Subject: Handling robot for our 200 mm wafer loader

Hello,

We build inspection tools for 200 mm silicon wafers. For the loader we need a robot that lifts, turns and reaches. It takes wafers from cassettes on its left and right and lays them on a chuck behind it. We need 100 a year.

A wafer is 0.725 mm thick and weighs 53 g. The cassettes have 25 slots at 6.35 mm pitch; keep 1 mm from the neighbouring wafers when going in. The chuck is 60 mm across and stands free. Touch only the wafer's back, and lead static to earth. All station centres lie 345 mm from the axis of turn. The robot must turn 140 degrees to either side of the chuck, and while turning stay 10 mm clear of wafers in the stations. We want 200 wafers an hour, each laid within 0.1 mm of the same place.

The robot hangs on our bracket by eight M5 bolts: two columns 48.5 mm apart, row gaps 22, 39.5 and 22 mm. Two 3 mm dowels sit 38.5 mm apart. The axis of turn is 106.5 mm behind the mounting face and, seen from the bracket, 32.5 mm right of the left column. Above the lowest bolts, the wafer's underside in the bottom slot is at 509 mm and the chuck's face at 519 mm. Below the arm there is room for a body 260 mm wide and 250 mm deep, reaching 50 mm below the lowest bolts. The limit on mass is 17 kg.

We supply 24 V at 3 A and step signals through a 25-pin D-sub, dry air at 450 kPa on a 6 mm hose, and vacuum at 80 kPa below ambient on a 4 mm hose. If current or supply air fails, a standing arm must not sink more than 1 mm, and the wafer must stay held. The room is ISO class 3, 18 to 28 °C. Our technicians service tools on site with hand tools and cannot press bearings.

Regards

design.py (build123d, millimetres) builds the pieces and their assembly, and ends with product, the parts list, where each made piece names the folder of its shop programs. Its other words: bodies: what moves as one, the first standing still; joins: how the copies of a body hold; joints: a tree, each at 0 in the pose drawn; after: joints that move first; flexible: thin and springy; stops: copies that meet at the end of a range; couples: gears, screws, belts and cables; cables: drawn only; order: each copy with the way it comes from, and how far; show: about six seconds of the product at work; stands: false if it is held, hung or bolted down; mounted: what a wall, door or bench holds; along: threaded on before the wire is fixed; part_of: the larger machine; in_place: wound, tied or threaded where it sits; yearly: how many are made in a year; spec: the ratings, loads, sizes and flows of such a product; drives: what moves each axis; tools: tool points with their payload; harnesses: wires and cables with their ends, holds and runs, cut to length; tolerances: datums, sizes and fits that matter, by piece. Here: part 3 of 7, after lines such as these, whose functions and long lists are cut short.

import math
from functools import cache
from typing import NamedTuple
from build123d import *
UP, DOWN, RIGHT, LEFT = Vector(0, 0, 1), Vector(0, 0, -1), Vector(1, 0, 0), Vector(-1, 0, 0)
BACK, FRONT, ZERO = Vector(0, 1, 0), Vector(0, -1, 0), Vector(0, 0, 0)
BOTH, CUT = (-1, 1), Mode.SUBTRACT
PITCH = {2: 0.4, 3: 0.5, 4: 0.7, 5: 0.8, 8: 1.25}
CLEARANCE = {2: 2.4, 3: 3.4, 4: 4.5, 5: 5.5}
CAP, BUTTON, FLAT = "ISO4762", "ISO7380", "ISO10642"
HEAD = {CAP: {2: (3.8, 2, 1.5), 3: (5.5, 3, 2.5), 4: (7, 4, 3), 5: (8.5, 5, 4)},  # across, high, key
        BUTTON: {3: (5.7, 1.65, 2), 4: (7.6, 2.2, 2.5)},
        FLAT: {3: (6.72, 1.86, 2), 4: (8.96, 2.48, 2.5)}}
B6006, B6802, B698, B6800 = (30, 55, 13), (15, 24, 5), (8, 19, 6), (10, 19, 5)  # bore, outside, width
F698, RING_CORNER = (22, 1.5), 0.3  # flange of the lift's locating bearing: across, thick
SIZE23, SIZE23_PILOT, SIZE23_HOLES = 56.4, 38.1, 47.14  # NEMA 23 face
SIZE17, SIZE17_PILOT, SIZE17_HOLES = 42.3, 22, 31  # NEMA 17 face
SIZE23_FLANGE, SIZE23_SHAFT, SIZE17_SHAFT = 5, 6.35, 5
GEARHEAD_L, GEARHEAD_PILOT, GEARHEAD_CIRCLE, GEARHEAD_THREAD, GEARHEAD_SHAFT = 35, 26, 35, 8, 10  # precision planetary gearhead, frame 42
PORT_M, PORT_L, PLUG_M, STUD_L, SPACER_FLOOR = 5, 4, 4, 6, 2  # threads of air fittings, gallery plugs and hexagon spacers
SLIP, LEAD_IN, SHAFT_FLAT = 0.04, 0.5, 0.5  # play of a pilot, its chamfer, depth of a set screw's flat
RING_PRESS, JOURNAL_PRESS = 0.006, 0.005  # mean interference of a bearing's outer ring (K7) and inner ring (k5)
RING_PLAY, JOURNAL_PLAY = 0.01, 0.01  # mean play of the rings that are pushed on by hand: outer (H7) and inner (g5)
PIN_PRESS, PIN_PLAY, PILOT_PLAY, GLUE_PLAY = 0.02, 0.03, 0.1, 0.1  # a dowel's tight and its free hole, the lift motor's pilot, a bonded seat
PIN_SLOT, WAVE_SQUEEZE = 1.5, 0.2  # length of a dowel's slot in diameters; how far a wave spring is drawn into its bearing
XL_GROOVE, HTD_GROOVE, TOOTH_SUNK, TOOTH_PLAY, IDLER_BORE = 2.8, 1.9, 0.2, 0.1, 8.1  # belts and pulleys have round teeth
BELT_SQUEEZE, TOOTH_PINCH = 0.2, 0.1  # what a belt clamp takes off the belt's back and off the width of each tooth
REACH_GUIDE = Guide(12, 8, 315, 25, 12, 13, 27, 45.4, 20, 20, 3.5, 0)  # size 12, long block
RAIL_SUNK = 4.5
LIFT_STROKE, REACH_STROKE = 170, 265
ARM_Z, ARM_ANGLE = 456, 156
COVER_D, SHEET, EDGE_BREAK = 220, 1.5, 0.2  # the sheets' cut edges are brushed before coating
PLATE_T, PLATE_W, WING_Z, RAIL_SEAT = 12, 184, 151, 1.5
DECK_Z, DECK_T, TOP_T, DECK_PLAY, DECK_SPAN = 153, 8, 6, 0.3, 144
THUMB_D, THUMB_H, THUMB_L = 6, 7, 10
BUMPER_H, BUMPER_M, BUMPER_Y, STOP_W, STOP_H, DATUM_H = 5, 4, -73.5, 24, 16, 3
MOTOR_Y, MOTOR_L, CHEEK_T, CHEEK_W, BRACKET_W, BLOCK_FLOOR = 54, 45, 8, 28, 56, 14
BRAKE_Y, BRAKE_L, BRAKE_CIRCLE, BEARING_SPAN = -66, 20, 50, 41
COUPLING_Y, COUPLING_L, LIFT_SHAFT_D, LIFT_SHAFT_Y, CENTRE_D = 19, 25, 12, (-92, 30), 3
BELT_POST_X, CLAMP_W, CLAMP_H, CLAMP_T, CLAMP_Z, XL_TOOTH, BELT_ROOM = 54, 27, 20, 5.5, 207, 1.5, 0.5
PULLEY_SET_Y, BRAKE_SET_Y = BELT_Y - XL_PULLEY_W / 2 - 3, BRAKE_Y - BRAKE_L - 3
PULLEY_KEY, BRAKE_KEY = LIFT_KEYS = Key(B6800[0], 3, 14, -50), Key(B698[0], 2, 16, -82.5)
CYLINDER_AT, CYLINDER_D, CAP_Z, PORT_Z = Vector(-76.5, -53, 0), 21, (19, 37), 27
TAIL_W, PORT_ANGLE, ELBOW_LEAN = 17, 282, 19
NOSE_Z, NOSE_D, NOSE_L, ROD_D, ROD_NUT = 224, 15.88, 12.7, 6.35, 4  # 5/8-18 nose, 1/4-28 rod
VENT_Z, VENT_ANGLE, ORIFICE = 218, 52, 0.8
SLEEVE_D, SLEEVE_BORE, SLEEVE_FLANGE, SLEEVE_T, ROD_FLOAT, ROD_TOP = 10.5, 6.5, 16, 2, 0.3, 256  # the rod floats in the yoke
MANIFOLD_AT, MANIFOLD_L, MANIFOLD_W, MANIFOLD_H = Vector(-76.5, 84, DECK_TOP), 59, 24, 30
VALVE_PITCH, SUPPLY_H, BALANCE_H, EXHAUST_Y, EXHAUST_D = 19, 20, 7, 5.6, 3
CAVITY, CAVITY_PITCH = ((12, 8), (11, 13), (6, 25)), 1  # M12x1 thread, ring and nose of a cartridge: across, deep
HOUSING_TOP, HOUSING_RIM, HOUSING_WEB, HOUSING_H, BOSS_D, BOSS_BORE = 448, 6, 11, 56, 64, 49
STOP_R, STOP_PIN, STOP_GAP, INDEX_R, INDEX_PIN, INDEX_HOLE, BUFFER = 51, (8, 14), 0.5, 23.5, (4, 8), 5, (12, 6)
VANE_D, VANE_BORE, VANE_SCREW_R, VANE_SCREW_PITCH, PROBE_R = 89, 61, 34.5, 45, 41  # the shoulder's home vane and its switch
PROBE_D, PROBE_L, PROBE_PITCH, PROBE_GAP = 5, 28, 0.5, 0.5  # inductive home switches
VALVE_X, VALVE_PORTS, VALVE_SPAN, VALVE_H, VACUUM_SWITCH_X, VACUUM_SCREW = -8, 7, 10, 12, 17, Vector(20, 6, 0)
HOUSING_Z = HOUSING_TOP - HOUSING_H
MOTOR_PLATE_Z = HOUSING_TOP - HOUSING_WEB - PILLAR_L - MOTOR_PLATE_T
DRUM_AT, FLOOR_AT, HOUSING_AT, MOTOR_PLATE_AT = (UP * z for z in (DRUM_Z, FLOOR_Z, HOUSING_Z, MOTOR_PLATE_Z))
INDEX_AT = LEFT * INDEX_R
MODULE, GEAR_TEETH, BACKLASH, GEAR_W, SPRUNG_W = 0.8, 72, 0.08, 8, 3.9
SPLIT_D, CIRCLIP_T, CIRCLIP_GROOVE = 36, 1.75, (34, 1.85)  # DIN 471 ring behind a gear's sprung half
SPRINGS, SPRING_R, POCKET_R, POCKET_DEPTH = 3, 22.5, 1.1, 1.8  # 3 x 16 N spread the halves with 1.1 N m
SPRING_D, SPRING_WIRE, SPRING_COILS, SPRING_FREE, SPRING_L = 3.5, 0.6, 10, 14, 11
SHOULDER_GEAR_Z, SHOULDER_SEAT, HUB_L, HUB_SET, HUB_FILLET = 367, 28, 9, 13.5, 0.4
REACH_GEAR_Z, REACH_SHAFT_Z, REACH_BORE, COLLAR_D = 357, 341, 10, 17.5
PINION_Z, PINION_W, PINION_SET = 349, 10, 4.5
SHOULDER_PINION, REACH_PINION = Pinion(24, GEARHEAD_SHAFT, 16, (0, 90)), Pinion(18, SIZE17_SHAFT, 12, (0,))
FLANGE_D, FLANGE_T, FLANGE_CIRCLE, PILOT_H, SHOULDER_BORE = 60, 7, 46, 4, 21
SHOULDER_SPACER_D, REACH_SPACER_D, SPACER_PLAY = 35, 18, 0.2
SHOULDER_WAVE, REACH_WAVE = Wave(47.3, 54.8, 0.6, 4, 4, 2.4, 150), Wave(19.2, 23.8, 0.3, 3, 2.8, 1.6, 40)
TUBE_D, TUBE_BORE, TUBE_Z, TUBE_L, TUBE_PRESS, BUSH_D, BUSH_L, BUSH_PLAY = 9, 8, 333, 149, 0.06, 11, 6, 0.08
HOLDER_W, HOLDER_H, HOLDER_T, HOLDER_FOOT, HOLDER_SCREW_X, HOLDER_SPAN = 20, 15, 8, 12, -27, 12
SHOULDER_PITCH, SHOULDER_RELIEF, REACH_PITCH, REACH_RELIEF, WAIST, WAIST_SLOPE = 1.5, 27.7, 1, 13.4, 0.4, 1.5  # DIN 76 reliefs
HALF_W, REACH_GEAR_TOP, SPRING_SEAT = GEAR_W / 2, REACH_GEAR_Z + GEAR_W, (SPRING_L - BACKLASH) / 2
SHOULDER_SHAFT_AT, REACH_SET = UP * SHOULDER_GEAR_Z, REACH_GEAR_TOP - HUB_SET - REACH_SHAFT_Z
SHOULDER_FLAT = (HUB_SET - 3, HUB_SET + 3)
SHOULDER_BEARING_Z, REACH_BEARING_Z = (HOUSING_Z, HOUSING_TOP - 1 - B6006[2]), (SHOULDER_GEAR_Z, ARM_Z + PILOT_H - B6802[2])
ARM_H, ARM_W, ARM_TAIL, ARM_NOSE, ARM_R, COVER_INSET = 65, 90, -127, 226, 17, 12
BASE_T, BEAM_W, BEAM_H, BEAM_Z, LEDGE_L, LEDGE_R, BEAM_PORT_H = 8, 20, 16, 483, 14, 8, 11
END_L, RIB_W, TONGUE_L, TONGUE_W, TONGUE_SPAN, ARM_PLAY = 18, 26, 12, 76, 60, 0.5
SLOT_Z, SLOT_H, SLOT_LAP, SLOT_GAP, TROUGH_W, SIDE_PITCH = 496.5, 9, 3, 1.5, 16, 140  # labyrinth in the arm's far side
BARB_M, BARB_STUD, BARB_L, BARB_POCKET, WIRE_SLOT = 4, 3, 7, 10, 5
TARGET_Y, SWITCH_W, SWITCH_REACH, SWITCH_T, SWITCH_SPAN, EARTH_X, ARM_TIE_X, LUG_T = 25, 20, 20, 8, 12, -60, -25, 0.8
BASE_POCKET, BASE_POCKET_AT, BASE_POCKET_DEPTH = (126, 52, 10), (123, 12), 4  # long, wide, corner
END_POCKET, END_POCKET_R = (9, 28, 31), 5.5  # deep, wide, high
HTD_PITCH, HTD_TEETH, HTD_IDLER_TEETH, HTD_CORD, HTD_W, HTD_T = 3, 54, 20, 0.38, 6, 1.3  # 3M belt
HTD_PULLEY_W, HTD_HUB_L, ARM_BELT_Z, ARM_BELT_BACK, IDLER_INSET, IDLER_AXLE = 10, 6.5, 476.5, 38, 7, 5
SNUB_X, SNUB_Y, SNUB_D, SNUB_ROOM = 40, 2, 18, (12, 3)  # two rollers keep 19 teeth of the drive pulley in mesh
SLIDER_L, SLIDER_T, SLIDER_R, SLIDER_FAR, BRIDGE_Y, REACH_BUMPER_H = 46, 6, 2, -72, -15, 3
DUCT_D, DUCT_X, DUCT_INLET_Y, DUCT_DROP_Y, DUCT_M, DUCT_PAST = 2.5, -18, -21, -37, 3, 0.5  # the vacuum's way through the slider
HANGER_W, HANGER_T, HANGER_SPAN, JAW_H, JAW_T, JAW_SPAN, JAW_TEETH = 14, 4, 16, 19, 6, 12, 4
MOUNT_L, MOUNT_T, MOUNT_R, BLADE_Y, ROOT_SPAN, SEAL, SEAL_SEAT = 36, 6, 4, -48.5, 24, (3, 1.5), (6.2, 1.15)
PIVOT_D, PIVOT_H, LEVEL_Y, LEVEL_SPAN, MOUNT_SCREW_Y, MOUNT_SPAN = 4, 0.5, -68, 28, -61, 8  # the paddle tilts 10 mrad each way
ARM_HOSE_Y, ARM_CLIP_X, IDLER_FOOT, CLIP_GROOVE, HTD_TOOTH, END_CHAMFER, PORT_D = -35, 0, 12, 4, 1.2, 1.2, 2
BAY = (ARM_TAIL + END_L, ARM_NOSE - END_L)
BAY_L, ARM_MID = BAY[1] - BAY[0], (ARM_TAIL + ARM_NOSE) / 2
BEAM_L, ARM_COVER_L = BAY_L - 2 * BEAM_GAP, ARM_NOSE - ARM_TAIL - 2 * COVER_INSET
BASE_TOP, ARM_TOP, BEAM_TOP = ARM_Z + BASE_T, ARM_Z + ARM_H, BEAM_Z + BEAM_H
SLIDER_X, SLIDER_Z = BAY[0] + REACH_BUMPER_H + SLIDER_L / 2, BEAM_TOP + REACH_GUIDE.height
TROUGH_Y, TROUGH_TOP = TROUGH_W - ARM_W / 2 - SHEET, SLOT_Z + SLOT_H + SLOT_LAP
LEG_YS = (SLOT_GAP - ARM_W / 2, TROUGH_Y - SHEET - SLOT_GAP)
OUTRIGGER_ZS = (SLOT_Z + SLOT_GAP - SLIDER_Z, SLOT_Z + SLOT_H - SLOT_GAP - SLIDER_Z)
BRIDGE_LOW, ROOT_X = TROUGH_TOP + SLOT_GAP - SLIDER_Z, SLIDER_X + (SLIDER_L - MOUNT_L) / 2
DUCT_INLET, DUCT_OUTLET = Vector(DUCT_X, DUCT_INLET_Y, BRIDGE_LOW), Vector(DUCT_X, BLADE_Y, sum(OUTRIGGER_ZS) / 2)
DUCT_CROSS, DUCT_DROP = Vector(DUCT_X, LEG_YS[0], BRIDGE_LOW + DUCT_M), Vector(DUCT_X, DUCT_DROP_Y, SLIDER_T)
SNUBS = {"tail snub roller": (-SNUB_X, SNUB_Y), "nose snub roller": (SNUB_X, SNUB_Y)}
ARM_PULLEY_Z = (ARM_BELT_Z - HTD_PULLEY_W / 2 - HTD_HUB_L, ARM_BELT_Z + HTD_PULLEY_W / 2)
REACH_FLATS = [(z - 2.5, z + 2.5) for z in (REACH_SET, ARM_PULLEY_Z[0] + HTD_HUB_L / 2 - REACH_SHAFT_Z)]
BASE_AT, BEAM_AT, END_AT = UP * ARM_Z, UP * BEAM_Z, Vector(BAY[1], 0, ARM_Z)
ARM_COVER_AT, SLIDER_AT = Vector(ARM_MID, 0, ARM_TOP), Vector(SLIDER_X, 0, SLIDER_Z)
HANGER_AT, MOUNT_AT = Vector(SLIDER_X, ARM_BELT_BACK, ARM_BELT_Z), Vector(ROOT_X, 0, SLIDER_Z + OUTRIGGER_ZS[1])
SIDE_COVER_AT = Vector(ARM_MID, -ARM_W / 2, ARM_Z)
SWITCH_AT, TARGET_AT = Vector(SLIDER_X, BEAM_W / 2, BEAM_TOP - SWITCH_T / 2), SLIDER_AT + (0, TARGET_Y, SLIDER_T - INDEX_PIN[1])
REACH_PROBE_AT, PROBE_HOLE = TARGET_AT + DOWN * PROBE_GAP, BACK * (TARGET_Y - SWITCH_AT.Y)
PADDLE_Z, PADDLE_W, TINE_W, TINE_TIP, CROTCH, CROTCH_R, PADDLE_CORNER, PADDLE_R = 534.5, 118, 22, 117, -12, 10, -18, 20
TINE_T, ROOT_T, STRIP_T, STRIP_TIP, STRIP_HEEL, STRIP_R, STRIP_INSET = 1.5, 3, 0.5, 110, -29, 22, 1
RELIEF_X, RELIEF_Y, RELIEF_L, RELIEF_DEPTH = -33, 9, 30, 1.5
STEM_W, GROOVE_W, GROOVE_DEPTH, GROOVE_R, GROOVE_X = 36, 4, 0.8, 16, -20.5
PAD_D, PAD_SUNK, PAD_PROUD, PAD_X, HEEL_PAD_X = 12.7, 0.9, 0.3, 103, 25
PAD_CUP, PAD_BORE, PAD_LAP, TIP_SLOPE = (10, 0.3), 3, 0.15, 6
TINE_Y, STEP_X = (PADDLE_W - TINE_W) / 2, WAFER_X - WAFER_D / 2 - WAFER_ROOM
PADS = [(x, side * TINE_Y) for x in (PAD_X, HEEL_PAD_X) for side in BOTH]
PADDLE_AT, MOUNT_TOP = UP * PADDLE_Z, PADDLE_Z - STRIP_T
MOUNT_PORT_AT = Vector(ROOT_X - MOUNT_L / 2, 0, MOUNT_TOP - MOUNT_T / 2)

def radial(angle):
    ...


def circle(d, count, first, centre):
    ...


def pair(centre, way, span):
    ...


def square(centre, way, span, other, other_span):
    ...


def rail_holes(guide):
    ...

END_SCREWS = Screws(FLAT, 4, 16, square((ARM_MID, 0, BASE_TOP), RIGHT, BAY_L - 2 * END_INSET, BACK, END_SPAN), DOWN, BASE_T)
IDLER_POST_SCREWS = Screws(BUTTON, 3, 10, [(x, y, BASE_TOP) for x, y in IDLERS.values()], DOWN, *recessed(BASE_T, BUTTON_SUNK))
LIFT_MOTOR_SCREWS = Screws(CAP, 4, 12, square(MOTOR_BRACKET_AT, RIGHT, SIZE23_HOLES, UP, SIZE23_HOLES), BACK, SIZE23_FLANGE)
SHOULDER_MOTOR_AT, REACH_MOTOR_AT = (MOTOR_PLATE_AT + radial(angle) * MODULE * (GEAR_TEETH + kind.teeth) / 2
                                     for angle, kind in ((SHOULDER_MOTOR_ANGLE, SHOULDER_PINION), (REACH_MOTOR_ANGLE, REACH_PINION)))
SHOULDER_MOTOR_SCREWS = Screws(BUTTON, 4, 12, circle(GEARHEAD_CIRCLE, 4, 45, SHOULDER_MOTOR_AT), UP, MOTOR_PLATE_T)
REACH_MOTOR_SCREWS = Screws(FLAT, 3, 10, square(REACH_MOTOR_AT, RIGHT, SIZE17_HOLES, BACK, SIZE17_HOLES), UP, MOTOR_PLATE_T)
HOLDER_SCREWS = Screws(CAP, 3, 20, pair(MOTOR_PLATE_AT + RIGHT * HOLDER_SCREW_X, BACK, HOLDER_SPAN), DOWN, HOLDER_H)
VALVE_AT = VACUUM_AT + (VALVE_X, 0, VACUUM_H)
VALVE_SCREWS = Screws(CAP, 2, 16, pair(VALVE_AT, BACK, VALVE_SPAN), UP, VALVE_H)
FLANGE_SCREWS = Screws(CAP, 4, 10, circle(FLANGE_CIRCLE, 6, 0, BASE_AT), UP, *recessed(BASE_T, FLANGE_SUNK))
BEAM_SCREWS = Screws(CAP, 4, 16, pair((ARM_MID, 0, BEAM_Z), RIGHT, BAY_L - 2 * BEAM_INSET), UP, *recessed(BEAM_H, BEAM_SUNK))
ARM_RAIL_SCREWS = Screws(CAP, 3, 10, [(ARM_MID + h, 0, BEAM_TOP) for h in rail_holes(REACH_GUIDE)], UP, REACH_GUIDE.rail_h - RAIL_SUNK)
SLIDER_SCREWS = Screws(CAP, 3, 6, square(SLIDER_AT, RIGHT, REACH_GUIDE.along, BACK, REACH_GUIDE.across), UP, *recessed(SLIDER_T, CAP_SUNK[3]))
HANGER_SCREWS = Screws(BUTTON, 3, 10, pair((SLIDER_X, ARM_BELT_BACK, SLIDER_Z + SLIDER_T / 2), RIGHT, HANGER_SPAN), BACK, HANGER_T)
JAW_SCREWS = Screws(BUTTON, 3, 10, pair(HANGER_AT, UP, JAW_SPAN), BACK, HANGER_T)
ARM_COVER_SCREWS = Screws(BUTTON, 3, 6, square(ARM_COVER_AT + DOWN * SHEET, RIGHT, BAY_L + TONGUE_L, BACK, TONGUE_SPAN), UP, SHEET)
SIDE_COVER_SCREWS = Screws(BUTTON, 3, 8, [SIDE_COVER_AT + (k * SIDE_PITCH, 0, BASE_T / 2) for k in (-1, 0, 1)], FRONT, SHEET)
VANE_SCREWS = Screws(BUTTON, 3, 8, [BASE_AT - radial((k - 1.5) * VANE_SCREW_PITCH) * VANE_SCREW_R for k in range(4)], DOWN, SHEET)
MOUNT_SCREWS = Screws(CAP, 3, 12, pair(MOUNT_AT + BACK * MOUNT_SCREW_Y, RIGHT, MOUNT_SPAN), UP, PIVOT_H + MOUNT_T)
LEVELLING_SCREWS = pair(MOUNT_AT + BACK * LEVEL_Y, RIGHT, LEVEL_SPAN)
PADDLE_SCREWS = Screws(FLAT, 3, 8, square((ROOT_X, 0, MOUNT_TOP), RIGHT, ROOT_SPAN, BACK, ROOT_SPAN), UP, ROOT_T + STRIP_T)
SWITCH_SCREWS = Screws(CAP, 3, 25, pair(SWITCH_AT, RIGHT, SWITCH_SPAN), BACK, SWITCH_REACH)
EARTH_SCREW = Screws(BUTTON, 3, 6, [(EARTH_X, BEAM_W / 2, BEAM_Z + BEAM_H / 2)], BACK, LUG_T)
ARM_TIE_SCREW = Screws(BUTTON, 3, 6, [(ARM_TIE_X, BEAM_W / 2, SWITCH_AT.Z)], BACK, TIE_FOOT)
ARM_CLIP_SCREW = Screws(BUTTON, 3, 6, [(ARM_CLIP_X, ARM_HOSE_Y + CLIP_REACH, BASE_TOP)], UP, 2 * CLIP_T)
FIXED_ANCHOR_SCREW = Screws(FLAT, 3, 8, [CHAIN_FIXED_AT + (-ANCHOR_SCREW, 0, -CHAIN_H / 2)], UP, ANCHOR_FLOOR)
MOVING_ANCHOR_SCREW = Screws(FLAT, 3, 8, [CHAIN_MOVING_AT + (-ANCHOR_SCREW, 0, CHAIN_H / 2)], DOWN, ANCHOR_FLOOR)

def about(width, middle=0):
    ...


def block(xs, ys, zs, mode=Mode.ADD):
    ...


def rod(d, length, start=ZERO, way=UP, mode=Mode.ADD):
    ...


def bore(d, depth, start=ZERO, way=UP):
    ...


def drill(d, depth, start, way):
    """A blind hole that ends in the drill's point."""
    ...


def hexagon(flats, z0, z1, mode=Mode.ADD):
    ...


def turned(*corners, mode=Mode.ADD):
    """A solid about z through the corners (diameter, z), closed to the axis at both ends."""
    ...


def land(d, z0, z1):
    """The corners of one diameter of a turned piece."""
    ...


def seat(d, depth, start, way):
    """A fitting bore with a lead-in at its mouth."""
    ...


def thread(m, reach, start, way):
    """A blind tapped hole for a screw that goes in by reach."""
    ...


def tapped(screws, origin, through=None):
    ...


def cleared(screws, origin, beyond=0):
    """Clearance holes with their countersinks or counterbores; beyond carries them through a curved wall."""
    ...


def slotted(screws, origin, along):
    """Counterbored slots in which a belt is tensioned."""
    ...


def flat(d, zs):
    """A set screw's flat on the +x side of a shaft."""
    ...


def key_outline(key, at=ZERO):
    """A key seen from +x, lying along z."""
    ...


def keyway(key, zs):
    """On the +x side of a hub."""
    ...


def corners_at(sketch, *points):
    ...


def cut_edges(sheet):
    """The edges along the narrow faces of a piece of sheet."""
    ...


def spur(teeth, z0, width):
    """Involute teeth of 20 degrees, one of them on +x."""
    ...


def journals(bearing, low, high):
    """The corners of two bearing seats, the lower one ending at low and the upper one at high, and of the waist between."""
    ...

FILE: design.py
def make_shoulder_shaft():
    d, hub, gear_seat = B6006[0], GEAR_W + HUB_L, SHOULDER_SEAT - SLIP
    nut, shoulder, face = (z - SHOULDER_GEAR_Z for z in (HOUSING_Z, HOUSING_TOP - 1, ARM_Z))
    top, pilot = face + PILOT_H, d - SLIP
    with BuildPart() as part:
        turned((gear_seat - 2 * LEAD_IN, 0), *land(gear_seat, LEAD_IN, hub),
               *land(d, hub + 1, nut - 1), *land(SHOULDER_RELIEF, nut - 1, nut + 2),  # M30x1.5 and its relief
               (d - JOURNAL_PLAY, nut + 2), *journals(B6006, nut + B6006[2], shoulder),
               *land(d + 6, shoulder, face - FLANGE_T), *land(FLANGE_D, face - FLANGE_T, face),
               *land(pilot, face, top - LEAD_IN), (pilot - 2 * LEAD_IN, top))
        bore(SHOULDER_BORE, top)
        seat(B6802[1] + RING_PLAY, B6802[2] + REACH_WAVE.work, ZERO, UP)  # this ring slides under the preload spring
        seat(B6802[1] - RING_PRESS, B6802[2], UP * top, DOWN)
        flat(SHOULDER_SEAT, SHOULDER_FLAT)
        tapped(FLANGE_SCREWS, SHOULDER_SHAFT_AT, FLANGE_T)
    return part.part


def make_reach_shaft():
    d, slip = B6802[0], B6802[0] - SLIP
    nut, bearing, collar, hub, top = (z - REACH_SHAFT_Z for z in (REACH_GEAR_Z - HUB_L, SHOULDER_GEAR_Z, ARM_Z + PILOT_H, *ARM_PULLEY_Z))
    with BuildPart() as part:
        turned((REACH_RELIEF, 0), *land(d, (d - REACH_RELIEF) / 2, nut - 0.5), *land(REACH_RELIEF, nut - 0.5, nut + 1.5),  # M15x1 and its relief
               *land(slip, nut + 1.5, bearing),  # gear
               (d - JOURNAL_PLAY, bearing), *journals(B6802, bearing + B6802[2], collar), *land(COLLAR_D, collar, hub),
               *land(slip, hub, top - LEAD_IN), (slip - 2 * LEAD_IN, top))  # pulley
        seat(REACH_BORE, top, ZERO, UP)
        seat(BUSH_D - PIN_PRESS, BUSH_L, UP * top, DOWN)
        for zs in REACH_FLATS:
            flat(d, zs)
    return part.part


def bearing_spacer(bearing, heights, outside):
    """Takes the nut's force from one inner ring to the other. The wave spring over the lower outer ring sets the preload."""
    d, _, width = bearing
    return make_ring(d + SPACER_PLAY, outside, heights[1] - heights[0] - width)


def make_shoulder_spacer():
    return bearing_spacer(B6006, SHOULDER_BEARING_Z, SHOULDER_SPACER_D)


def make_reach_spacer():
    return bearing_spacer(B6802, REACH_BEARING_Z, REACH_SPACER_D)


def spring_pockets(face, way, end):
    """Half of each spring lies in either half of a split gear, and bears on this end of its pocket."""
    with BuildSketch(Plane.XY.offset(face)) as pockets:
        with PolarLocations(SPRING_R, SPRINGS), Locations((0, end * (SPRING_SEAT - SPRING_FREE / 2))):
            RectangleRounded(SPRING_D + 2 * POCKET_R, SPRING_FREE, POCKET_R)
    extrude(pockets.sketch, POCKET_DEPTH, dir=way, mode=CUT)


def fixed_half(shaft, collar=0):
    """The teeth that are one with the hub, on which the sprung half turns behind its ring. A collar bears on an inner ring."""
    groove, wide = CIRCLIP_GROOVE
    hub, length = SPLIT_D - SLIP, GEAR_W + HUB_L
    with BuildPart() as part:
        spur(GEAR_TEETH, 0, HALF_W)
        turned(*land(hub, HALF_W, GEAR_W), *land(groove, GEAR_W, GEAR_W + wide), *land(hub, GEAR_W + wide, length))  # DIN 471 groove
        if collar:
            rod(COLLAR_D, collar, ZERO, DOWN)
        fillet(part.edges().filter_by(lambda e: e.is_closed).filter_by_position(Axis.Z, -0.1, HALF_W + 0.1), HUB_FILLET)
        seat(shaft, length, UP * length, DOWN)
        seat(shaft, length, DOWN * collar, UP)
        spring_pockets(HALF_W, DOWN, -1)
        bore(INDEX_PIN[0] - PIN_PRESS, HALF_W, INDEX_AT)
        bore(4, SPLIT_D / 2, UP * HUB_SET, RIGHT)  # M4
    return part.part


def make_shoulder_gear():
    return fixed_half(SHOULDER_SEAT)


def make_reach_gear():
    return fixed_half(B6802[0], SHOULDER_GEAR_Z - REACH_GEAR_TOP)


def make_sprung_gear():
    with BuildPart() as part:
        spur(GEAR_TEETH, 0, SPRUNG_W)
        seat(SPLIT_D, SPRUNG_W, ZERO, UP)
        spring_pockets(0, UP, 1)
        bore(INDEX_HOLE, SPRUNG_W, INDEX_AT)  # the pin keeps the springs wound while no pinion is in mesh
    return part.part


def make_gear_spring():
    return make_ring(SPRING_D - 2 * SPRING_WIRE, SPRING_D, SPRING_L)


def pinion(kind, gear_z):
    hub = gear_z + (GEAR_W - PINION_W) / 2 - PINION_Z
    with BuildPart() as part:
        spur(kind.teeth, hub, PINION_W)
        rod(kind.hub, hub)
        bore(kind.shaft, hub + PINION_W)
        for angle in kind.set_screws:
            bore(3, kind.hub / 2, UP * PINION_SET, radial(angle))  # M3
    return part.part


def make_shoulder_pinion():
    return pinion(SHOULDER_PINION, SHOULDER_GEAR_Z)


def make_reach_pinion():
    return pinion(REACH_PINION, REACH_GEAR_Z)


def make_guard_tube():
    """Stands still inside the reach shaft, and keeps the arm's hose and wires off it."""
    return make_ring(TUBE_BORE, TUBE_D, TUBE_L)


def make_tube_holder():
    heel, toe = about(HOLDER_FOOT, HOLDER_SCREW_X)
    with BuildPart() as part:
        with BuildSketch(Plane.XY.offset(-HOLDER_H)):
            Circle(HOLDER_W / 2)
            Rectangle(-heel, HOLDER_W, align=(Align.MAX, Align.CENTER))
        extrude(amount=HOLDER_T)
        block((heel, toe), about(HOLDER_W), (-HOLDER_H, 0))
        bore(TUBE_D - TUBE_PRESS, HOLDER_T, UP * (TUBE_Z - MOTOR_PLATE_Z))
        seat(TUBE_BORE - LEAD_IN, HOLDER_T, DOWN * HOLDER_H, UP)  # keeps the hose off the tube's edge
        cleared(HOLDER_SCREWS, MOTOR_PLATE_AT)
    return part.part


# ================================================================ arm
def make_arm_base():
    with BuildPart() as part:
        block(BAY, about(ARM_W), (0, BASE_T))
        with BuildSketch(Plane.XY.offset(BASE_T)):  # lightens the nose, beside the bed of the energy chain
            with Locations(BASE_POCKET_AT):
                RectangleRounded(*BASE_POCKET)
        extrude(amount=-BASE_POCKET_DEPTH, mode=CUT)
        seat(B6006[0], BASE_T, ZERO, UP)
        seat(STOP_PIN[0] - PIN_PRESS, BASE_T, LEFT * STOP_R, UP)
        for screws in (FLANGE_SCREWS, END_SCREWS, IDLER_POST_SCREWS.only(0, 2, 3)):
            cleared(screws, BASE_AT)
        slotted(IDLER_POST_SCREWS.only(1), BASE_AT, RIGHT)
        for screws in (ARM_CLIP_SCREW, FIXED_ANCHOR_SCREW, VANE_SCREWS):
            tapped(screws, BASE_AT, BASE_T)
        tapped(SIDE_COVER_SCREWS, BASE_AT)
    return part.part


def make_home_vane():
    """Covers the shoulder's switch over one half of the swing, which tells the way home; its edge, in mid-swing, is home."""
    with BuildPart() as part:
        with BuildSketch() as outline:
            Circle(VANE_D / 2)
            Circle(VANE_BORE / 2, mode=CUT)
            Rectangle(VANE_D, 2 * VANE_D, align=(Align.MIN, Align.CENTER), mode=CUT)
            fillet(outline.vertices(), 1)
        extrude(amount=-SHEET)
        cleared(VANE_SCREWS, BASE_AT)
    return part.part


def make_end_block():
    deep, wide, high = END_POCKET
    with BuildPart() as part:
        block((0, END_L), about(ARM_W), (0, ARM_H - SHEET))
        fillet(part.edges().filter_by(Axis.Z).group_by(Axis.X)[-1], ARM_R)
        chamfer(part.edges().group_by(Axis.Z)[-1].filter_by(lambda e: e.center().X > 0.1), END_CHAMFER)  # clears the cover's bends
        block((-LEDGE_L, 0), about(RIB_W), (BASE_T, BEAM_Z - ARM_Z))  # ledge between base and rail beam
        fillet(part.edges().filter_by(Axis.Z).group_by(Axis.X)[0], LEDGE_R)  # 2.5 clear of the belt
        with BuildSketch(Plane.YZ):  # room for an idler, at either end of the arm
            with Locations((0, BASE_T + high / 2)), GridLocations(RIB_W + wide, 0, 2, 1):
                RectangleRounded(wide, high, END_POCKET_R)
        extrude(amount=deep, mode=CUT)
        for screws in (END_SCREWS.only(2, 3), ARM_COVER_SCREWS.only(2, 3), BEAM_SCREWS.only(1)):
            tapped(screws, END_AT)
        thread(3, BUMPER_H, UP * (SLIDER_Z + SLIDER_T / 2 - ARM_Z), RIGHT)
    return part.part


def make_rail_beam():
    with BuildPart() as part:
        block(about(BEAM_L, ARM_MID), about(BEAM_W), (0, BEAM_H))
        block(about(BEAM_L, ARM_MID), (REACH_GUIDE.rail_w / 2, BEAM_W / 2), (BEAM_H, BEAM_H + RAIL_SEAT))  # the rail's datum
        bore(BARB_POCKET, BARB_L)
        block(about(WIRE_SLOT), (0, BEAM_W / 2), (0, BARB_L), CUT)  # the wires leave the hose here
        thread(BARB_M, BARB_STUD, UP * BARB_L, UP)
        bore(DUCT_D, BEAM_W / 2, UP * BEAM_PORT_H, FRONT)
        thread(PORT_M, PORT_L, (0, -BEAM_W / 2, BEAM_PORT_H), BACK)
        for at in SNUBS.values():  # room for the rollers' clips
            bore(*SNUB_ROOM, Vector(at))
        cleared(BEAM_SCREWS, BEAM_AT)
        for screws in (ARM_RAIL_SCREWS, SWITCH_SCREWS, EARTH_SCREW, ARM_TIE_SCREW):
            tapped(screws, BEAM_AT)
    return part.part


def make_switch_bracket():
    """Holds the reach's home switch under the pin of the retracted slider."""
    with BuildPart() as part:
        block(about(SWITCH_W), (0, SWITCH_REACH), about(SWITCH_T))
        bore(PROBE_D, SWITCH_T, PROBE_HOLE + DOWN * SWITCH_T / 2)  # M5x0.5
        cleared(SWITCH_SCREWS, SWITCH_AT)
    return part.part


def make_idler_post():
    foot = ARM_BELT_Z - HTD_PULLEY_W / 2 - 1 - BASE_TOP
    groove, d = foot + HTD_PULLEY_W + 2, IDLER_AXLE - SLIP
    with BuildPart() as part:
        turned(*land(IDLER_FOOT, 0, foot), *land(d, foot, groove), *land(CLIP_GROOVE, groove, groove + 0.75),  # DIN 6799 groove
               *land(d, groove + 0.75, groove + 2), (d - 2 * LEAD_IN, groove + 2 + LEAD_IN))
        thread(3, IDLER_POST_SCREWS.length - IDLER_POST_SCREWS.grip, ZERO, UP)
    return part.part


def make_arm_cover():
    """Closed toward the wafer. Its far side is a lip over the slot; it draws off lengthwise from under the paddle."""
    with BuildPart() as part:
        with BuildSketch(Plane.YZ) as section:
            Rectangle(ARM_W + ARM_PLAY + 2 * SHEET, ARM_H, align=(Align.CENTER, Align.MAX))
            fillet(section.vertices().group_by(Axis.Y)[-1], 2 * SHEET)
            with Locations((0, -SHEET)):
                RectangleRounded(ARM_W + ARM_PLAY, 2 * ARM_H, SHEET, align=(Align.CENTER, Align.MAX), mode=CUT)
            with Locations((0, SLOT_Z + SLOT_H - ARM_TOP)):
                Rectangle(ARM_W, ARM_H, align=Align.MAX, mode=CUT)
        extrude(amount=ARM_COVER_L / 2, both=True)
        with BuildSketch():  # tongues for the screws
            RectangleRounded(BAY_L + 2 * TONGUE_L, TONGUE_W, 4)
        extrude(amount=-SHEET)
        chamfer(cut_edges(part), EDGE_BREAK)
        cleared(ARM_COVER_SCREWS, ARM_COVER_AT)
    return part.part


def make_arm_side_cover():
    """Wall, trough and baffle. The baffle rises behind the cover's lip, so the slot has no view of rail, belt or hose."""
    floor, back, top = SLOT_Z - ARM_Z, TROUGH_W - SHEET, TROUGH_TOP - ARM_Z
    outer, inner = [(-SHEET, floor), (back, floor - SHEET)], [(0, floor - SHEET), (back - SHEET, floor)]
    with BuildPart() as part:
        with BuildSketch(Plane.YZ) as section:
            Polygon((-SHEET, 0), (0, 0), inner[0], outer[1], (back, top), (back - SHEET, top), inner[1], outer[0], align=None)
            fillet(corners_at(section, *outer), 2 * SHEET)
            fillet(corners_at(section, *inner), SHEET)
        extrude(amount=BEAM_L / 2, both=True)
        block(about(ARM_COVER_L), (-SHEET, 0), (0, floor - 3 * SHEET))  # the wall lies on the end blocks
        chamfer(cut_edges(part), EDGE_BREAK)
        cleared(SIDE_COVER_SCREWS, SIDE_COVER_AT)
    return part.part


def duct(mouth, to, m=DUCT_M):
    """A duct that is tapped at its mouth for a fitting or a plug, and is drilled a little past the point where it meets the next."""
    way = (to - mouth).normalized()
    bore(m, m + 1, mouth, way)
    drill(m - PITCH[m], (to - mouth).length + DUCT_PAST, mouth, way)


def slider_outline():
    with BuildSketch(Plane.XY.offset(SLIDER_T)) as outline:
        with Locations((0, SLIDER_FAR)):
            RectangleRounded(SLIDER_L, ARM_BELT_BACK - SLIDER_FAR, SLIDER_R, align=(Align.CENTER, Align.MIN))
    return outline.sketch


def make_slider():
    """Reaches over the baffle, down into the trough and out under the cover's lip."""
    (low, high), xs = OUTRIGGER_ZS, about(SLIDER_L)
    with BuildPart() as part:
        extrude(slider_outline(), low - SLIDER_T)
        block(xs, (BRIDGE_Y, ARM_BELT_BACK), (low, 0), CUT)  # seat on the guide block
        block(xs, (LEG_YS[1], BRIDGE_Y), (low, BRIDGE_LOW), CUT)
        block(xs, (SLIDER_FAR, LEG_YS[0]), (high, SLIDER_T), CUT)
        block((xs[0], xs[1] - MOUNT_L), (SLIDER_FAR, BLADE_Y), OUTRIGGER_ZS, CUT)  # room for the outer elbow
        thread(DUCT_M, DUCT_M, DUCT_INLET, UP)
        duct(DUCT_CROSS, DUCT_INLET + UP * DUCT_M)
        for mouth, m in ((DUCT_DROP, PLUG_M), (DUCT_OUTLET, DUCT_M)):
            duct(mouth, Vector(DUCT_X, DUCT_DROP_Y, DUCT_OUTLET.Z), m)
        bore(INDEX_PIN[0] - PIN_PRESS, SLIDER_T, BACK * TARGET_Y)
        cleared(SLIDER_SCREWS, SLIDER_AT)
        tapped(HANGER_SCREWS, SLIDER_AT)
        tapped(MOUNT_SCREWS, SLIDER_AT, high - low)
        tapped(MOVING_ANCHOR_SCREW, SLIDER_AT, SLIDER_T - BRIDGE_LOW)
    return part.part


def make_belt_hanger():
    top = SLIDER_Z + SLIDER_T - ARM_BELT_Z
    with BuildPart() as part:
        with BuildSketch(Plane.XZ) as outline:
            Polygon((-HANGER_W / 2, -JAW_H / 2), (HANGER_W / 2, -JAW_H / 2), (SLIDER_L / 4, top), (-SLIDER_L / 4, top), align=None)
            fillet(outline.vertices(), 1.5)
        extrude(amount=-HANGER_T)
        cleared(HANGER_SCREWS, HANGER_AT)
        cleared(JAW_SCREWS, HANGER_AT)
    return part.part

def make_arm_belt_clamp():
    with BuildPart() as part:
        block(about(HANGER_W), (-JAW_T, 0), about(JAW_H))
        block(about(HANGER_W), (BELT_SQUEEZE - HTD_T, 0), about(HTD_W + BELT_ROOM), CUT)
        with BuildSketch(Plane.XZ):  # pockets for the belt's teeth
            with GridLocations(HTD_PITCH, 0, JAW_TEETH, 1):
                SlotCenterToCenter(HTD_W, HTD_GROOVE - 2 * TOOTH_PLAY - TOOTH_PINCH, rotation=90)
        extrude(amount=HTD_T + HTD_TOOTH, mode=CUT)
        tapped(JAW_SCREWS, HANGER_AT, JAW_T)
    return part.part


def mount_outline():
    with BuildSketch(Plane.XY.offset(PIVOT_H)) as outline:
        with Locations((0, SLIDER_FAR)):
            RectangleRounded(MOUNT_L, STEM_W / 2 - SLIDER_FAR, MOUNT_R, align=(Align.CENTER, Align.MIN))
    return outline.sketch


def make_paddle_mount():
    """Stands on a pivot and two levelling screws, which set the paddle's pitch and roll; the two screws between them lock it."""
    height = MOUNT_TOP - MOUNT_AT.Z
    with BuildPart() as part:
        extrude(mount_outline(), height - PIVOT_H)
        block(about(MOUNT_L), (BLADE_Y, STEM_W / 2), (0, height - MOUNT_T), CUT)  # passes over the arm's cover
        block(about(MOUNT_L), (SLIDER_FAR, BLADE_Y - MOUNT_T), (PIVOT_H + MOUNT_T, height), CUT)
        rod(PIVOT_D, PIVOT_H, BACK * (BLADE_Y - MOUNT_T / 2))
        duct(MOUNT_PORT_AT - MOUNT_AT, UP * (height - MOUNT_T / 2))
        bore(PORT_D, MOUNT_T / 2, UP * height, DOWN)
        bore(*SEAL_SEAT, UP * height, DOWN)
        for at in LEVELLING_SCREWS:
            bore(3, PIVOT_H + MOUNT_T, at - MOUNT_AT)  # M3
        cleared(MOUNT_SCREWS, MOUNT_AT)
        tapped(PADDLE_SCREWS, MOUNT_AT, MOUNT_T)
    return part.part


def fork(heel, tip, width, radius, mode=Mode.ADD):
    """A rectangle from heel to tip whose two corners at the heel are rounded."""
    with BuildSketch() as shape:
        with Locations((heel, 0)):
            Rectangle(tip - heel, width, align=(Align.MIN, Align.CENTER))
        fillet(shape.vertices().group_by(Axis.X)[0], radius)
    add(shape.sketch, mode=mode)


def make_paddle():
    root, neck = ROOT_X - MOUNT_L / 2, PADDLE_CORNER - (PADDLE_W - STEM_W) / 2  # shoulders at 45 degrees
    half = [(root, STEM_W / 2), (neck, STEM_W / 2), (PADDLE_CORNER, PADDLE_W / 2), (TINE_TIP, PADDLE_W / 2)]
    with BuildPart() as part:
        with BuildSketch() as outline:
            Polygon(*[(x, -y) for x, y in half], *half[::-1], align=None)
            fillet(outline.vertices().filter_by(lambda v: v.X < neck + 1), MOUNT_R)
            fillet(outline.vertices().group_by(Axis.X)[-2], PADDLE_R)
            fork(CROTCH, TINE_TIP, PADDLE_W - 2 * TINE_W, CROTCH_R, CUT)
            fillet(outline.vertices().group_by(Axis.X)[-1], 2)
        extrude(amount=ROOT_T)
        block((STEP_X, TINE_TIP), about(PADDLE_W), (TINE_T, ROOT_T), CUT)  # room for a 200 mm wafer; blade, strip, pads and glue are 2.4 thick
        with BuildSketch(Plane.XZ):  # lead-in under the tips
            Polygon((TINE_TIP - TIP_SLOPE, 0), (TINE_TIP, 0), (TINE_TIP, TINE_T / 2), align=None)
        extrude(amount=PADDLE_W / 2, both=True, mode=CUT)
        with BuildSketch() as relief:
            Polygon((RELIEF_X, RELIEF_Y), (RELIEF_X, RELIEF_Y + RELIEF_L), (RELIEF_X - RELIEF_L, RELIEF_Y), align=None)
            fillet(relief.vertices(), 1.6)
            mirror(about=Plane.XZ)
        extrude(amount=RELIEF_DEPTH, dir=UP, mode=CUT)
        with BuildSketch():  # vacuum groove
            fork(GROOVE_X - GROOVE_W / 2, PAD_X, 2 * TINE_Y + GROOVE_W, GROOVE_R + GROOVE_W / 2)
            fork(GROOVE_X + GROOVE_W / 2, PAD_X, 2 * TINE_Y - GROOVE_W, GROOVE_R - GROOVE_W / 2, CUT)
            with Locations((ROOT_X, 0)):
                Rectangle(GROOVE_X - ROOT_X, GROOVE_W, align=(Align.MIN, Align.CENTER))
            with Locations((ROOT_X, 0), *PADS[:2]):
                Circle(GROOVE_W / 2)
        extrude(amount=GROOVE_DEPTH, mode=CUT)
        for x, y in PADS:
            bore(PAD_D + GLUE_PLAY, PAD_SUNK, (x, y, TINE_T), DOWN)
        cleared(PADDLE_SCREWS, PADDLE_AT)
    return part.part


def make_groove_strip():
    with BuildPart() as part:
        with BuildSketch():
            fork(STRIP_HEEL, STRIP_TIP, PADDLE_W - 2 * STRIP_INSET, STRIP_R)
            fork(CROTCH - STRIP_INSET, STRIP_TIP, PADDLE_W - 2 * (TINE_W - STRIP_INSET), CROTCH_R + STRIP_INSET, CUT)
            with Locations((ROOT_X, 0)):
                RectangleRounded(MOUNT_L, STEM_W, MOUNT_R)
                Rectangle(STRIP_HEEL - ROOT_X, 2 * (RELIEF_Y - STRIP_INSET), align=(Align.MIN, Align.CENTER))
        extrude(amount=-STRIP_T)
        chamfer(part.edges().group_by(Axis.Z)[0], EDGE_BREAK)
        bore(DUCT_D, STRIP_T, RIGHT * ROOT_X, DOWN)
        cleared(PADDLE_SCREWS, PADDLE_AT)
    return part.part


def make_vacuum_pad():
    height = PAD_SUNK + PAD_PROUD
    with BuildPart() as part:
        rod(PAD_D, height)
        bore(*PAD_CUP, UP * height, DOWN)  # the rim seals on the wafer's back
        bore(PAD_BORE, height)
    return part.part


# ================================================================ bought parts
@cache
def make_screw(kind, m, length):
    across, high, key = HEAD[kind][m]
    shank = ((0.77 * m, -length), (m, 0.12 * m - length))
    with BuildPart() as part:
        if kind == FLAT:
            turned(*shank, (m, -high), (across, 0))
        elif kind == CAP:
            turned(*shank, (m, 0), (across, 0), (across, 0.9 * high), (0.9 * across, high))
        else:
            turned(*shank, (m, 0))
            with BuildSketch(Plane.XZ):
                with BuildLine():
                    rim = Polyline((0.4 * m, high), (0, high), (0, 0), (across / 2, 0), (across / 2, 0.15 * high))
                    RadiusArc(rim @ 0, rim @ 1, 0.55 * across)
                make_face()
            revolve(axis=Axis.Z)
        top = 0 if kind == FLAT else high
        hexagon(key, top - 0.55 * high, top, CUT)
    return part.part


@cache
def make_set_screw(m, length):
    with BuildPart() as part:
        turned((0.77 * m, -length), (m, 0.12 * m - length), (m, 0))
        hexagon(m / 2, -0.4 * length, 0, CUT)
    return part.part


def make_thumb_screw():
    with BuildPart() as part:
        turned((3, -THUMB_L), (3, 0), (THUMB_D, 0), (THUMB_D, THUMB_H - 0.4), (THUMB_D - 0.8, THUMB_H))
    return part.part


def make_ring(inside, outside, width):
    with BuildPart() as part:
        rod(outside, width)
        bore(inside, width)
    return part.part


def make_bearing(inside, outside, width, flange=None):
    """Inner and outer ring."""
    race = inside + 0.32 * (outside - inside)
    with BuildPart() as inner:
        rod(race, width)
        bore(inside, width)
        chamfer(inner.edges().filter_by(GeomType.CIRCLE).group_by(SortBy.RADIUS)[0], RING_CORNER)
    with BuildPart() as outer:
        rod(outside, width)
        chamfer(outer.edges().filter_by(GeomType.CIRCLE), RING_CORNER)
        if flange:
            rod(*flange)
        bore(race + 0.5, width)
    return inner.part, outer.part


def make_dowel(d, length):
    with BuildPart() as part:
        rod(d, length)
        chamfer(part.edges().filter_by(GeomType.CIRCLE), d / 10)
    return part.part


def make_key(key):
    with BuildPart() as part:
        extrude(key_outline(key), key.width)
    return part.part


def make_nut(d, flats, height):
    with BuildPart() as part:
        hexagon(flats, 0, height)
        bore(d, height)
    return part.part


def make_lock_nut(d, outside, face, height):
    with BuildPart() as part:
        turned((outside, -height), (outside, -1.5), (face, 0))
        bore(d, height, ZERO, DOWN)
        with PolarLocations(outside / 2, 4):
            Box(4, 4, 2 * height, mode=CUT)
    return part.part


def make_e_clip():
    with BuildPart() as part:
        rod(9, 0.7)
        bore(4, 0.7)
        block((0, 5), about(3.3), (0, 0.7), CUT)
    return part.part


def make_circlip():
    inside = CIRCLIP_GROOVE[0] / 2
    with BuildPart() as part:
        with BuildSketch():
            with Locations((-0.9, 0)):
                Circle(inside + 3.1)
            with PolarLocations(inside + 2.9, 2, -15, 60):
                Circle(2.7)
                Circle(1.25, mode=CUT)
            Circle(inside, mode=CUT)
            Rectangle(SPLIT_D, 5, align=(Align.MIN, Align.CENTER), mode=CUT)
        extrude(amount=CIRCLIP_T)
    return part.part


def make_wave_spring(wave):
    """It hangs under its seat, and is open between two crests."""
    rise, steps = wave.work + WAVE_SQUEEZE - wave.thick, 12 * wave.waves
    angles = [2 + 356 * k / steps for k in range(steps + 1)]
    rims = [Spline([radial(a) * d / 2 + DOWN * rise * (1 + math.sin(math.radians(wave.waves * a))) / 2 for a in angles]).edge()
            for d in (wave.inside, wave.outside)]
    with BuildPart() as part:
        extrude(Face.make_surface_from_curves(*rims), wave.thick, dir=DOWN)
    return part.part


def make_o_ring(inside, cord):
    with BuildPart() as part:
        Torus((inside + cord) / 2, cord / 2)
    return part.part


@cache
def make_spacer(m, flats, length):
    with BuildPart() as part:
        hexagon(flats, 0, length)
        rod(m, STUD_L, ZERO, DOWN)
        bore(m, min(length - SPACER_FLOOR, 9), UP * length, DOWN)
    return part.part


def make_bumper(d, high, m):
    with BuildPart() as part:
        turned((m, -BUMPER_H), (m, 0), (d, 0), (d, high - 1), (d - 2, high))
    return part.part


def make_rail(guide):
    with BuildPart() as part:
        block(about(guide.rail_l), about(guide.rail_w), (0, guide.rail_h))
        for side in BOTH:
            bore(2, guide.rail_l, (-guide.rail_l / 2, side * guide.rail_w / 2, guide.rail_h - 2.5), RIGHT)
        for x in rail_holes(guide):
            bore(3.5, guide.rail_h, RIGHT * x)
            bore(6, RAIL_SUNK, (x, 0, guide.rail_h), DOWN)
    return part.part


def block_holes(guide):
    return square(UP * guide.height, RIGHT, guide.along, BACK, guide.across)


def make_guide_block(guide):
    with BuildPart() as part:
        block(about(guide.block_l - 13), about(guide.block_w), (guide.height / 4, guide.height))
        block(about(guide.block_l), about(guide.block_w - 1), (guide.height / 4, guide.height - 0.5))  # end caps and wipers
        block(about(guide.block_l), about(guide.rail_w + 0.1), (0, guide.rail_h + 0.05), CUT)
        for side in BOTH:
            rod(1.9, guide.block_l, (-guide.block_l / 2, side * guide.rail_w / 2, guide.rail_h - 2.5), RIGHT)
        for at in block_holes(guide):
            bore(3, guide.thread, at, DOWN)
        port = Vector(guide.block_l / 2, 0, (guide.rail_h + guide.height) / 2)
        if guide.nipple:
            rod(4, guide.nipple / 2, port, RIGHT)
            rod(3, guide.nipple, port, RIGHT)
        bore(1.5, guide.nipple + 4, port + RIGHT * guide.nipple, LEFT)  # grease port
    return part.part


def make_lift_motor_case():
    with BuildPart() as part:
        with BuildSketch():
            RectangleRounded(SIZE23, SIZE23, 4)
            with GridLocations(SIZE23_HOLES, SIZE23_HOLES, 2, 2):
                Circle(2.5, mode=CUT)
        extrude(amount=-LIFT_MOTOR_SCREWS.grip)
        with BuildSketch():
            Rectangle(SIZE23, SIZE23)
            with GridLocations(SIZE23, SIZE23, 2, 2):
                RectangleRounded(19, 19, 4, mode=CUT)
        extrude(amount=-MOTOR_L)
        rod(SIZE23_PILOT, 1.6)
        bore(SIZE23_SHAFT + 0.1, 12, DOWN * 10)
    return part.part


def size17_stack(top, length):
    with BuildSketch(Plane.XY.offset(top)) as outline:
        Rectangle(SIZE17, SIZE17)
        chamfer(outline.vertices(), 4)
    extrude(outline.sketch, -length)


def motor_face(screws, origin, depth, pilot, shaft):
    rod(pilot - SLIP, 2)
    bore(shaft + 0.1, 12, DOWN * 10)
    tapped(screws, origin, depth)


def make_shoulder_motor_case():
    with BuildPart() as part:
        size17_stack(0, GEARHEAD_THREAD + 2)  # planetary gearhead with its flange
        rod(40, GEARHEAD_L, ZERO, DOWN)
        size17_stack(-GEARHEAD_L, 34)
        motor_face(SHOULDER_MOTOR_SCREWS, SHOULDER_MOTOR_AT, GEARHEAD_THREAD, GEARHEAD_PILOT, GEARHEAD_SHAFT)
    return part.part


def make_reach_motor_case():
    with BuildPart() as part:
        size17_stack(0, 40)
        motor_face(REACH_MOTOR_SCREWS, REACH_MOTOR_AT, 5, SIZE17_PILOT, SIZE17_SHAFT)
    return part.part


def make_motor_shaft(d, length):
    with BuildPart() as part:
        rod(d, length + 9.9, DOWN * 9.9)
        flat(d, (4, length))
    return part.part


def make_coupling():
    with BuildPart() as part:
        turned((19, 0), (19, 8), (17, 8), (17, COUPLING_L - 8), (19, COUPLING_L - 8), (19, COUPLING_L))
        bore(B698[0], COUPLING_L / 2)
        bore(SIZE23_SHAFT, COUPLING_L)
    return part.part


def make_brake_case():
    with BuildPart() as part:
        turned((BRACKET_W, 0), (BRACKET_W, 2), (BRACKET_W - 2, 2), (BRACKET_W - 2, 6), (BRACKET_W, 6), (BRACKET_W, BRAKE_L))
        bore(16.2, BRAKE_L)
        for at in circle(BRAKE_CIRCLE, 3, 90, ZERO):
            bore(CLEARANCE[3], BRAKE_L, at)
    return part.part


def make_brake_hub():
    with BuildPart() as part:
        turned((11, 0), (11, 1), (16, 1), (16, BRAKE_L + 6))
        bore(B698[0], BRAKE_L + 6)
        keyway(BRAKE_KEY, (0, BRAKE_L + 6))
        bore(3, 8, UP * (BRAKE_Y - BRAKE_SET_Y), RIGHT)
    return part.part


def make_pulley(radius, width, inside, teeth=0, groove=0, hub=None, turn=0, key=None):
    """A flanged pulley about its middle plane; hub (across, long) lies below and has an M3 set screw."""
    with BuildPart() as part:
        with BuildSketch():
            Circle(radius)
            if teeth:
                with PolarLocations(radius - TOOTH_SUNK, teeth, turn):
                    Circle(groove / 2, mode=CUT)
        extrude(amount=width / 2 - 1, both=True)
        for way in (UP, DOWN):
            rod(round(2 * radius + 4.5), 1, way * (width / 2 - 1), way)
        if hub:
            rod(*hub, DOWN * width / 2, DOWN)
            bore(3, hub[0] / 2, DOWN * (width + hub[1]) / 2, RIGHT)
        bore(inside, 3 * width, DOWN * 2 * width)
        if key:
            keyway(key, about(2 * width))
    return part.part


def make_idler_race(width):
    with BuildPart() as part:
        rod(IDLER_BORE - 0.1, width + 2, DOWN * (width / 2 + 1))
        for way in (UP, DOWN):
            rod(10, 0.8, way * (width / 2 + 0.2), way)
        bore(IDLER_AXLE, width + 2, DOWN * (width / 2 + 1))
    return part.part


def belt_line(wheels, out):
    """The line so far behind the roots of a belt's teeth, round wheels (x, y, radius) that are listed anticlockwise.
    A roller on the belt's back has a negative radius."""
    ways = []
    for (x0, y0, r0), (x1, y1, r1) in zip(wheels, wheels[1:] + wheels[:1]):
        ways.append(math.degrees(math.atan2(y1 - y0, x1 - x0) - math.acos((r0 - r1) / math.hypot(x1 - x0, y1 - y0))))
    with BuildLine() as line:
        arcs = [CenterArc((x, y), abs(r + out), ways[k - 1] + 180 * (r < 0), (ways[k] - ways[k - 1]) % math.copysign(360, r))
                for k, (x, y, r) in enumerate(wheels)]
        for k, arc in enumerate(arcs):
            Line(arcs[k - 1] @ 1, arc @ 0)
    return line.wire()


def belt_teeth(wheels, cord, pitch, clamp):
    """The centres of the teeth, from the middle of the belt's clamp."""
    cords, centres = belt_line(wheels, cord), belt_line(wheels, -TOOTH_SUNK)
    count, start = round(cords.length / pitch), cords.param_at_point(cords.closest_points(clamp)[0])
    return [centres.closest_points(cords @ ((start + (k + 0.5) / count) % 1))[0] for k in range(count)]


def make_belt(wheels, thick, width, teeth, groove):
    with BuildPart() as part:
        with BuildSketch():
            make_face(belt_line(wheels, thick).edges())
            make_face(belt_line(wheels, 0).edges(), CUT)
            with Locations(*teeth):
                Circle(groove / 2 - TOOTH_PLAY)
            make_face(belt_line(wheels, thick).edges(), Mode.INTERSECT)  # the back is smooth
        extrude(amount=width / 2, both=True)
    return part.part


def make_cylinder_body():
    low, high = CAP_Z
    with BuildPart() as part:
        with BuildSketch(Plane.XZ):  # the pivot tail is left free
            with Locations((0, low)):
                SlotOverall(2 * low, TAIL_W, rotation=90)
            with Locations((0, 6.5)):
                Circle(2.4, mode=CUT)
        extrude(amount=4.75, both=True)
        turned((CYLINDER_D - 2, low), (CYLINDER_D, low + 1),
               *[c for z in (high, NOSE_Z - 16) for c in ((CYLINDER_D, z - 2), (CYLINDER_D - 1.4, z), (CYLINDER_D, z + 2))],  # rolled seams
               (CYLINDER_D, NOSE_Z), (NOSE_D, NOSE_Z), (NOSE_D, NOSE_Z + NOSE_L))
        bore(19.05, LIFT_STROKE + 12, UP * (PORT_Z + 6))
        bore(ROD_D + 3, VENT_Z - PORT_Z + 4, UP * (PORT_Z - 2))
        bore(ROD_D + 0.1, NOSE_Z, UP * high)
        for angle, z, d in ((PORT_ANGLE, PORT_Z, 10.3), (VENT_ANGLE, VENT_Z, 5)):  # 1/8 NPT and M5
            bore(d, 4.5, UP * z + radial(angle) * CYLINDER_D / 2, -radial(angle))
            bore(3, CYLINDER_D / 2, UP * z, radial(angle))
    return part.part


def make_cylinder_rod():
    with BuildPart() as part:
        turned((18.95, PORT_Z + 7), (18.95, PORT_Z + 17), (ROD_D, PORT_Z + 17), (ROD_D, ROD_TOP))
    return part.part


def make_brass_elbow():
    with BuildPart() as part:
        rod(10.3, 6, DOWN * 4)  # 1/8 NPT
        block((-8, 7), about(12.5), (2, 14))
        fillet(part.edges().filter_by(Axis.Z).filter_by(lambda e: e.length > 10), 3)
        rod(8, 9, UP * 9, RIGHT)
        bore(ORIFICE, 4, ZERO, DOWN)  # if the hose comes off, the chamber's air and the motor hold for 35 ms, in which the brake sets
        bore(4, 11)
        bore(3.5, 9, UP * 9, RIGHT)
    return part.part


def make_elbow(m, high):
    """The hose leaves along x, 8 from the axis and so high over the seat."""
    with BuildPart() as part:
        block(about(m + 3), about(m + 3), (0, high + 3.5))
        rod(m, min(m, 4), ZERO, DOWN)
        rod(5.5, 8, UP * high, RIGHT)
        bore(m / 2 + 0.3, high + 5.5, DOWN * 4)
        bore(2.5, 8, UP * high, RIGHT)
    return part.part


def make_straight_fitting():
    with BuildPart() as part:
        turned((5, -4), (5, 0), (9.5, 0), (9.5, 16))
        hexagon(10, 0, 5)
        bore(3, 20, DOWN * 4)
    return part.part


def make_bulkhead():
    with BuildPart() as part:
        turned((9, -14), (9, 0), (8, 0), (8, DECK_T), (5.5, DECK_T), (5.5, DECK_T + 8))
        hexagon(12, -4, 0)
        bore(2.5, DECK_T + 22, DOWN * 14)
    return part.part


def make_regulator():
    (d, tapped_to), (_, ring), (nose, _) = CAVITY
    screwed = tapped_to - 1.5 * CAVITY_PITCH
    with BuildPart() as part:
        turned((nose, -ring - 5), (nose, -ring), (8, -ring), (8, -screwed), (d, -screwed), (d, 0), (15, 0), (15, 30),
               (5, 30), (5, 38), (14, 38), (14, 46))
        hexagon(15, 0, 6)
        hexagon(8, 30, 33)
        bore(3, 10, DOWN * (ring + 5))
        bore(2.5, 8, (-4, 0, SUPPLY_H - MANIFOLD_H), RIGHT)
    return part.part


def make_pressure_switch(d, height):
    with BuildPart() as part:
        turned((5, -3), (5, 0), (8, 0), (8, 4), (d, 4), (d, height))
        hexagon(10, 0, 4)
    return part.part


def make_vacuum_valve():
    with BuildPart() as part:
        block(about(16), about(15), (0, VALVE_H))
        block((-8, -3), about(15), (VALVE_H, VALVE_H + 3))
        block((-18, -3), about(15), (VALVE_H + 3, VALVE_H + 28))  # coil
        for at in pair(ZERO, RIGHT, VALVE_PORTS):
            bore(2, 4, at)
        block(about(VALVE_PORTS + 3), about(3), (3, 5), CUT)
        cleared(VALVE_SCREWS, VALVE_AT)
    return part.part
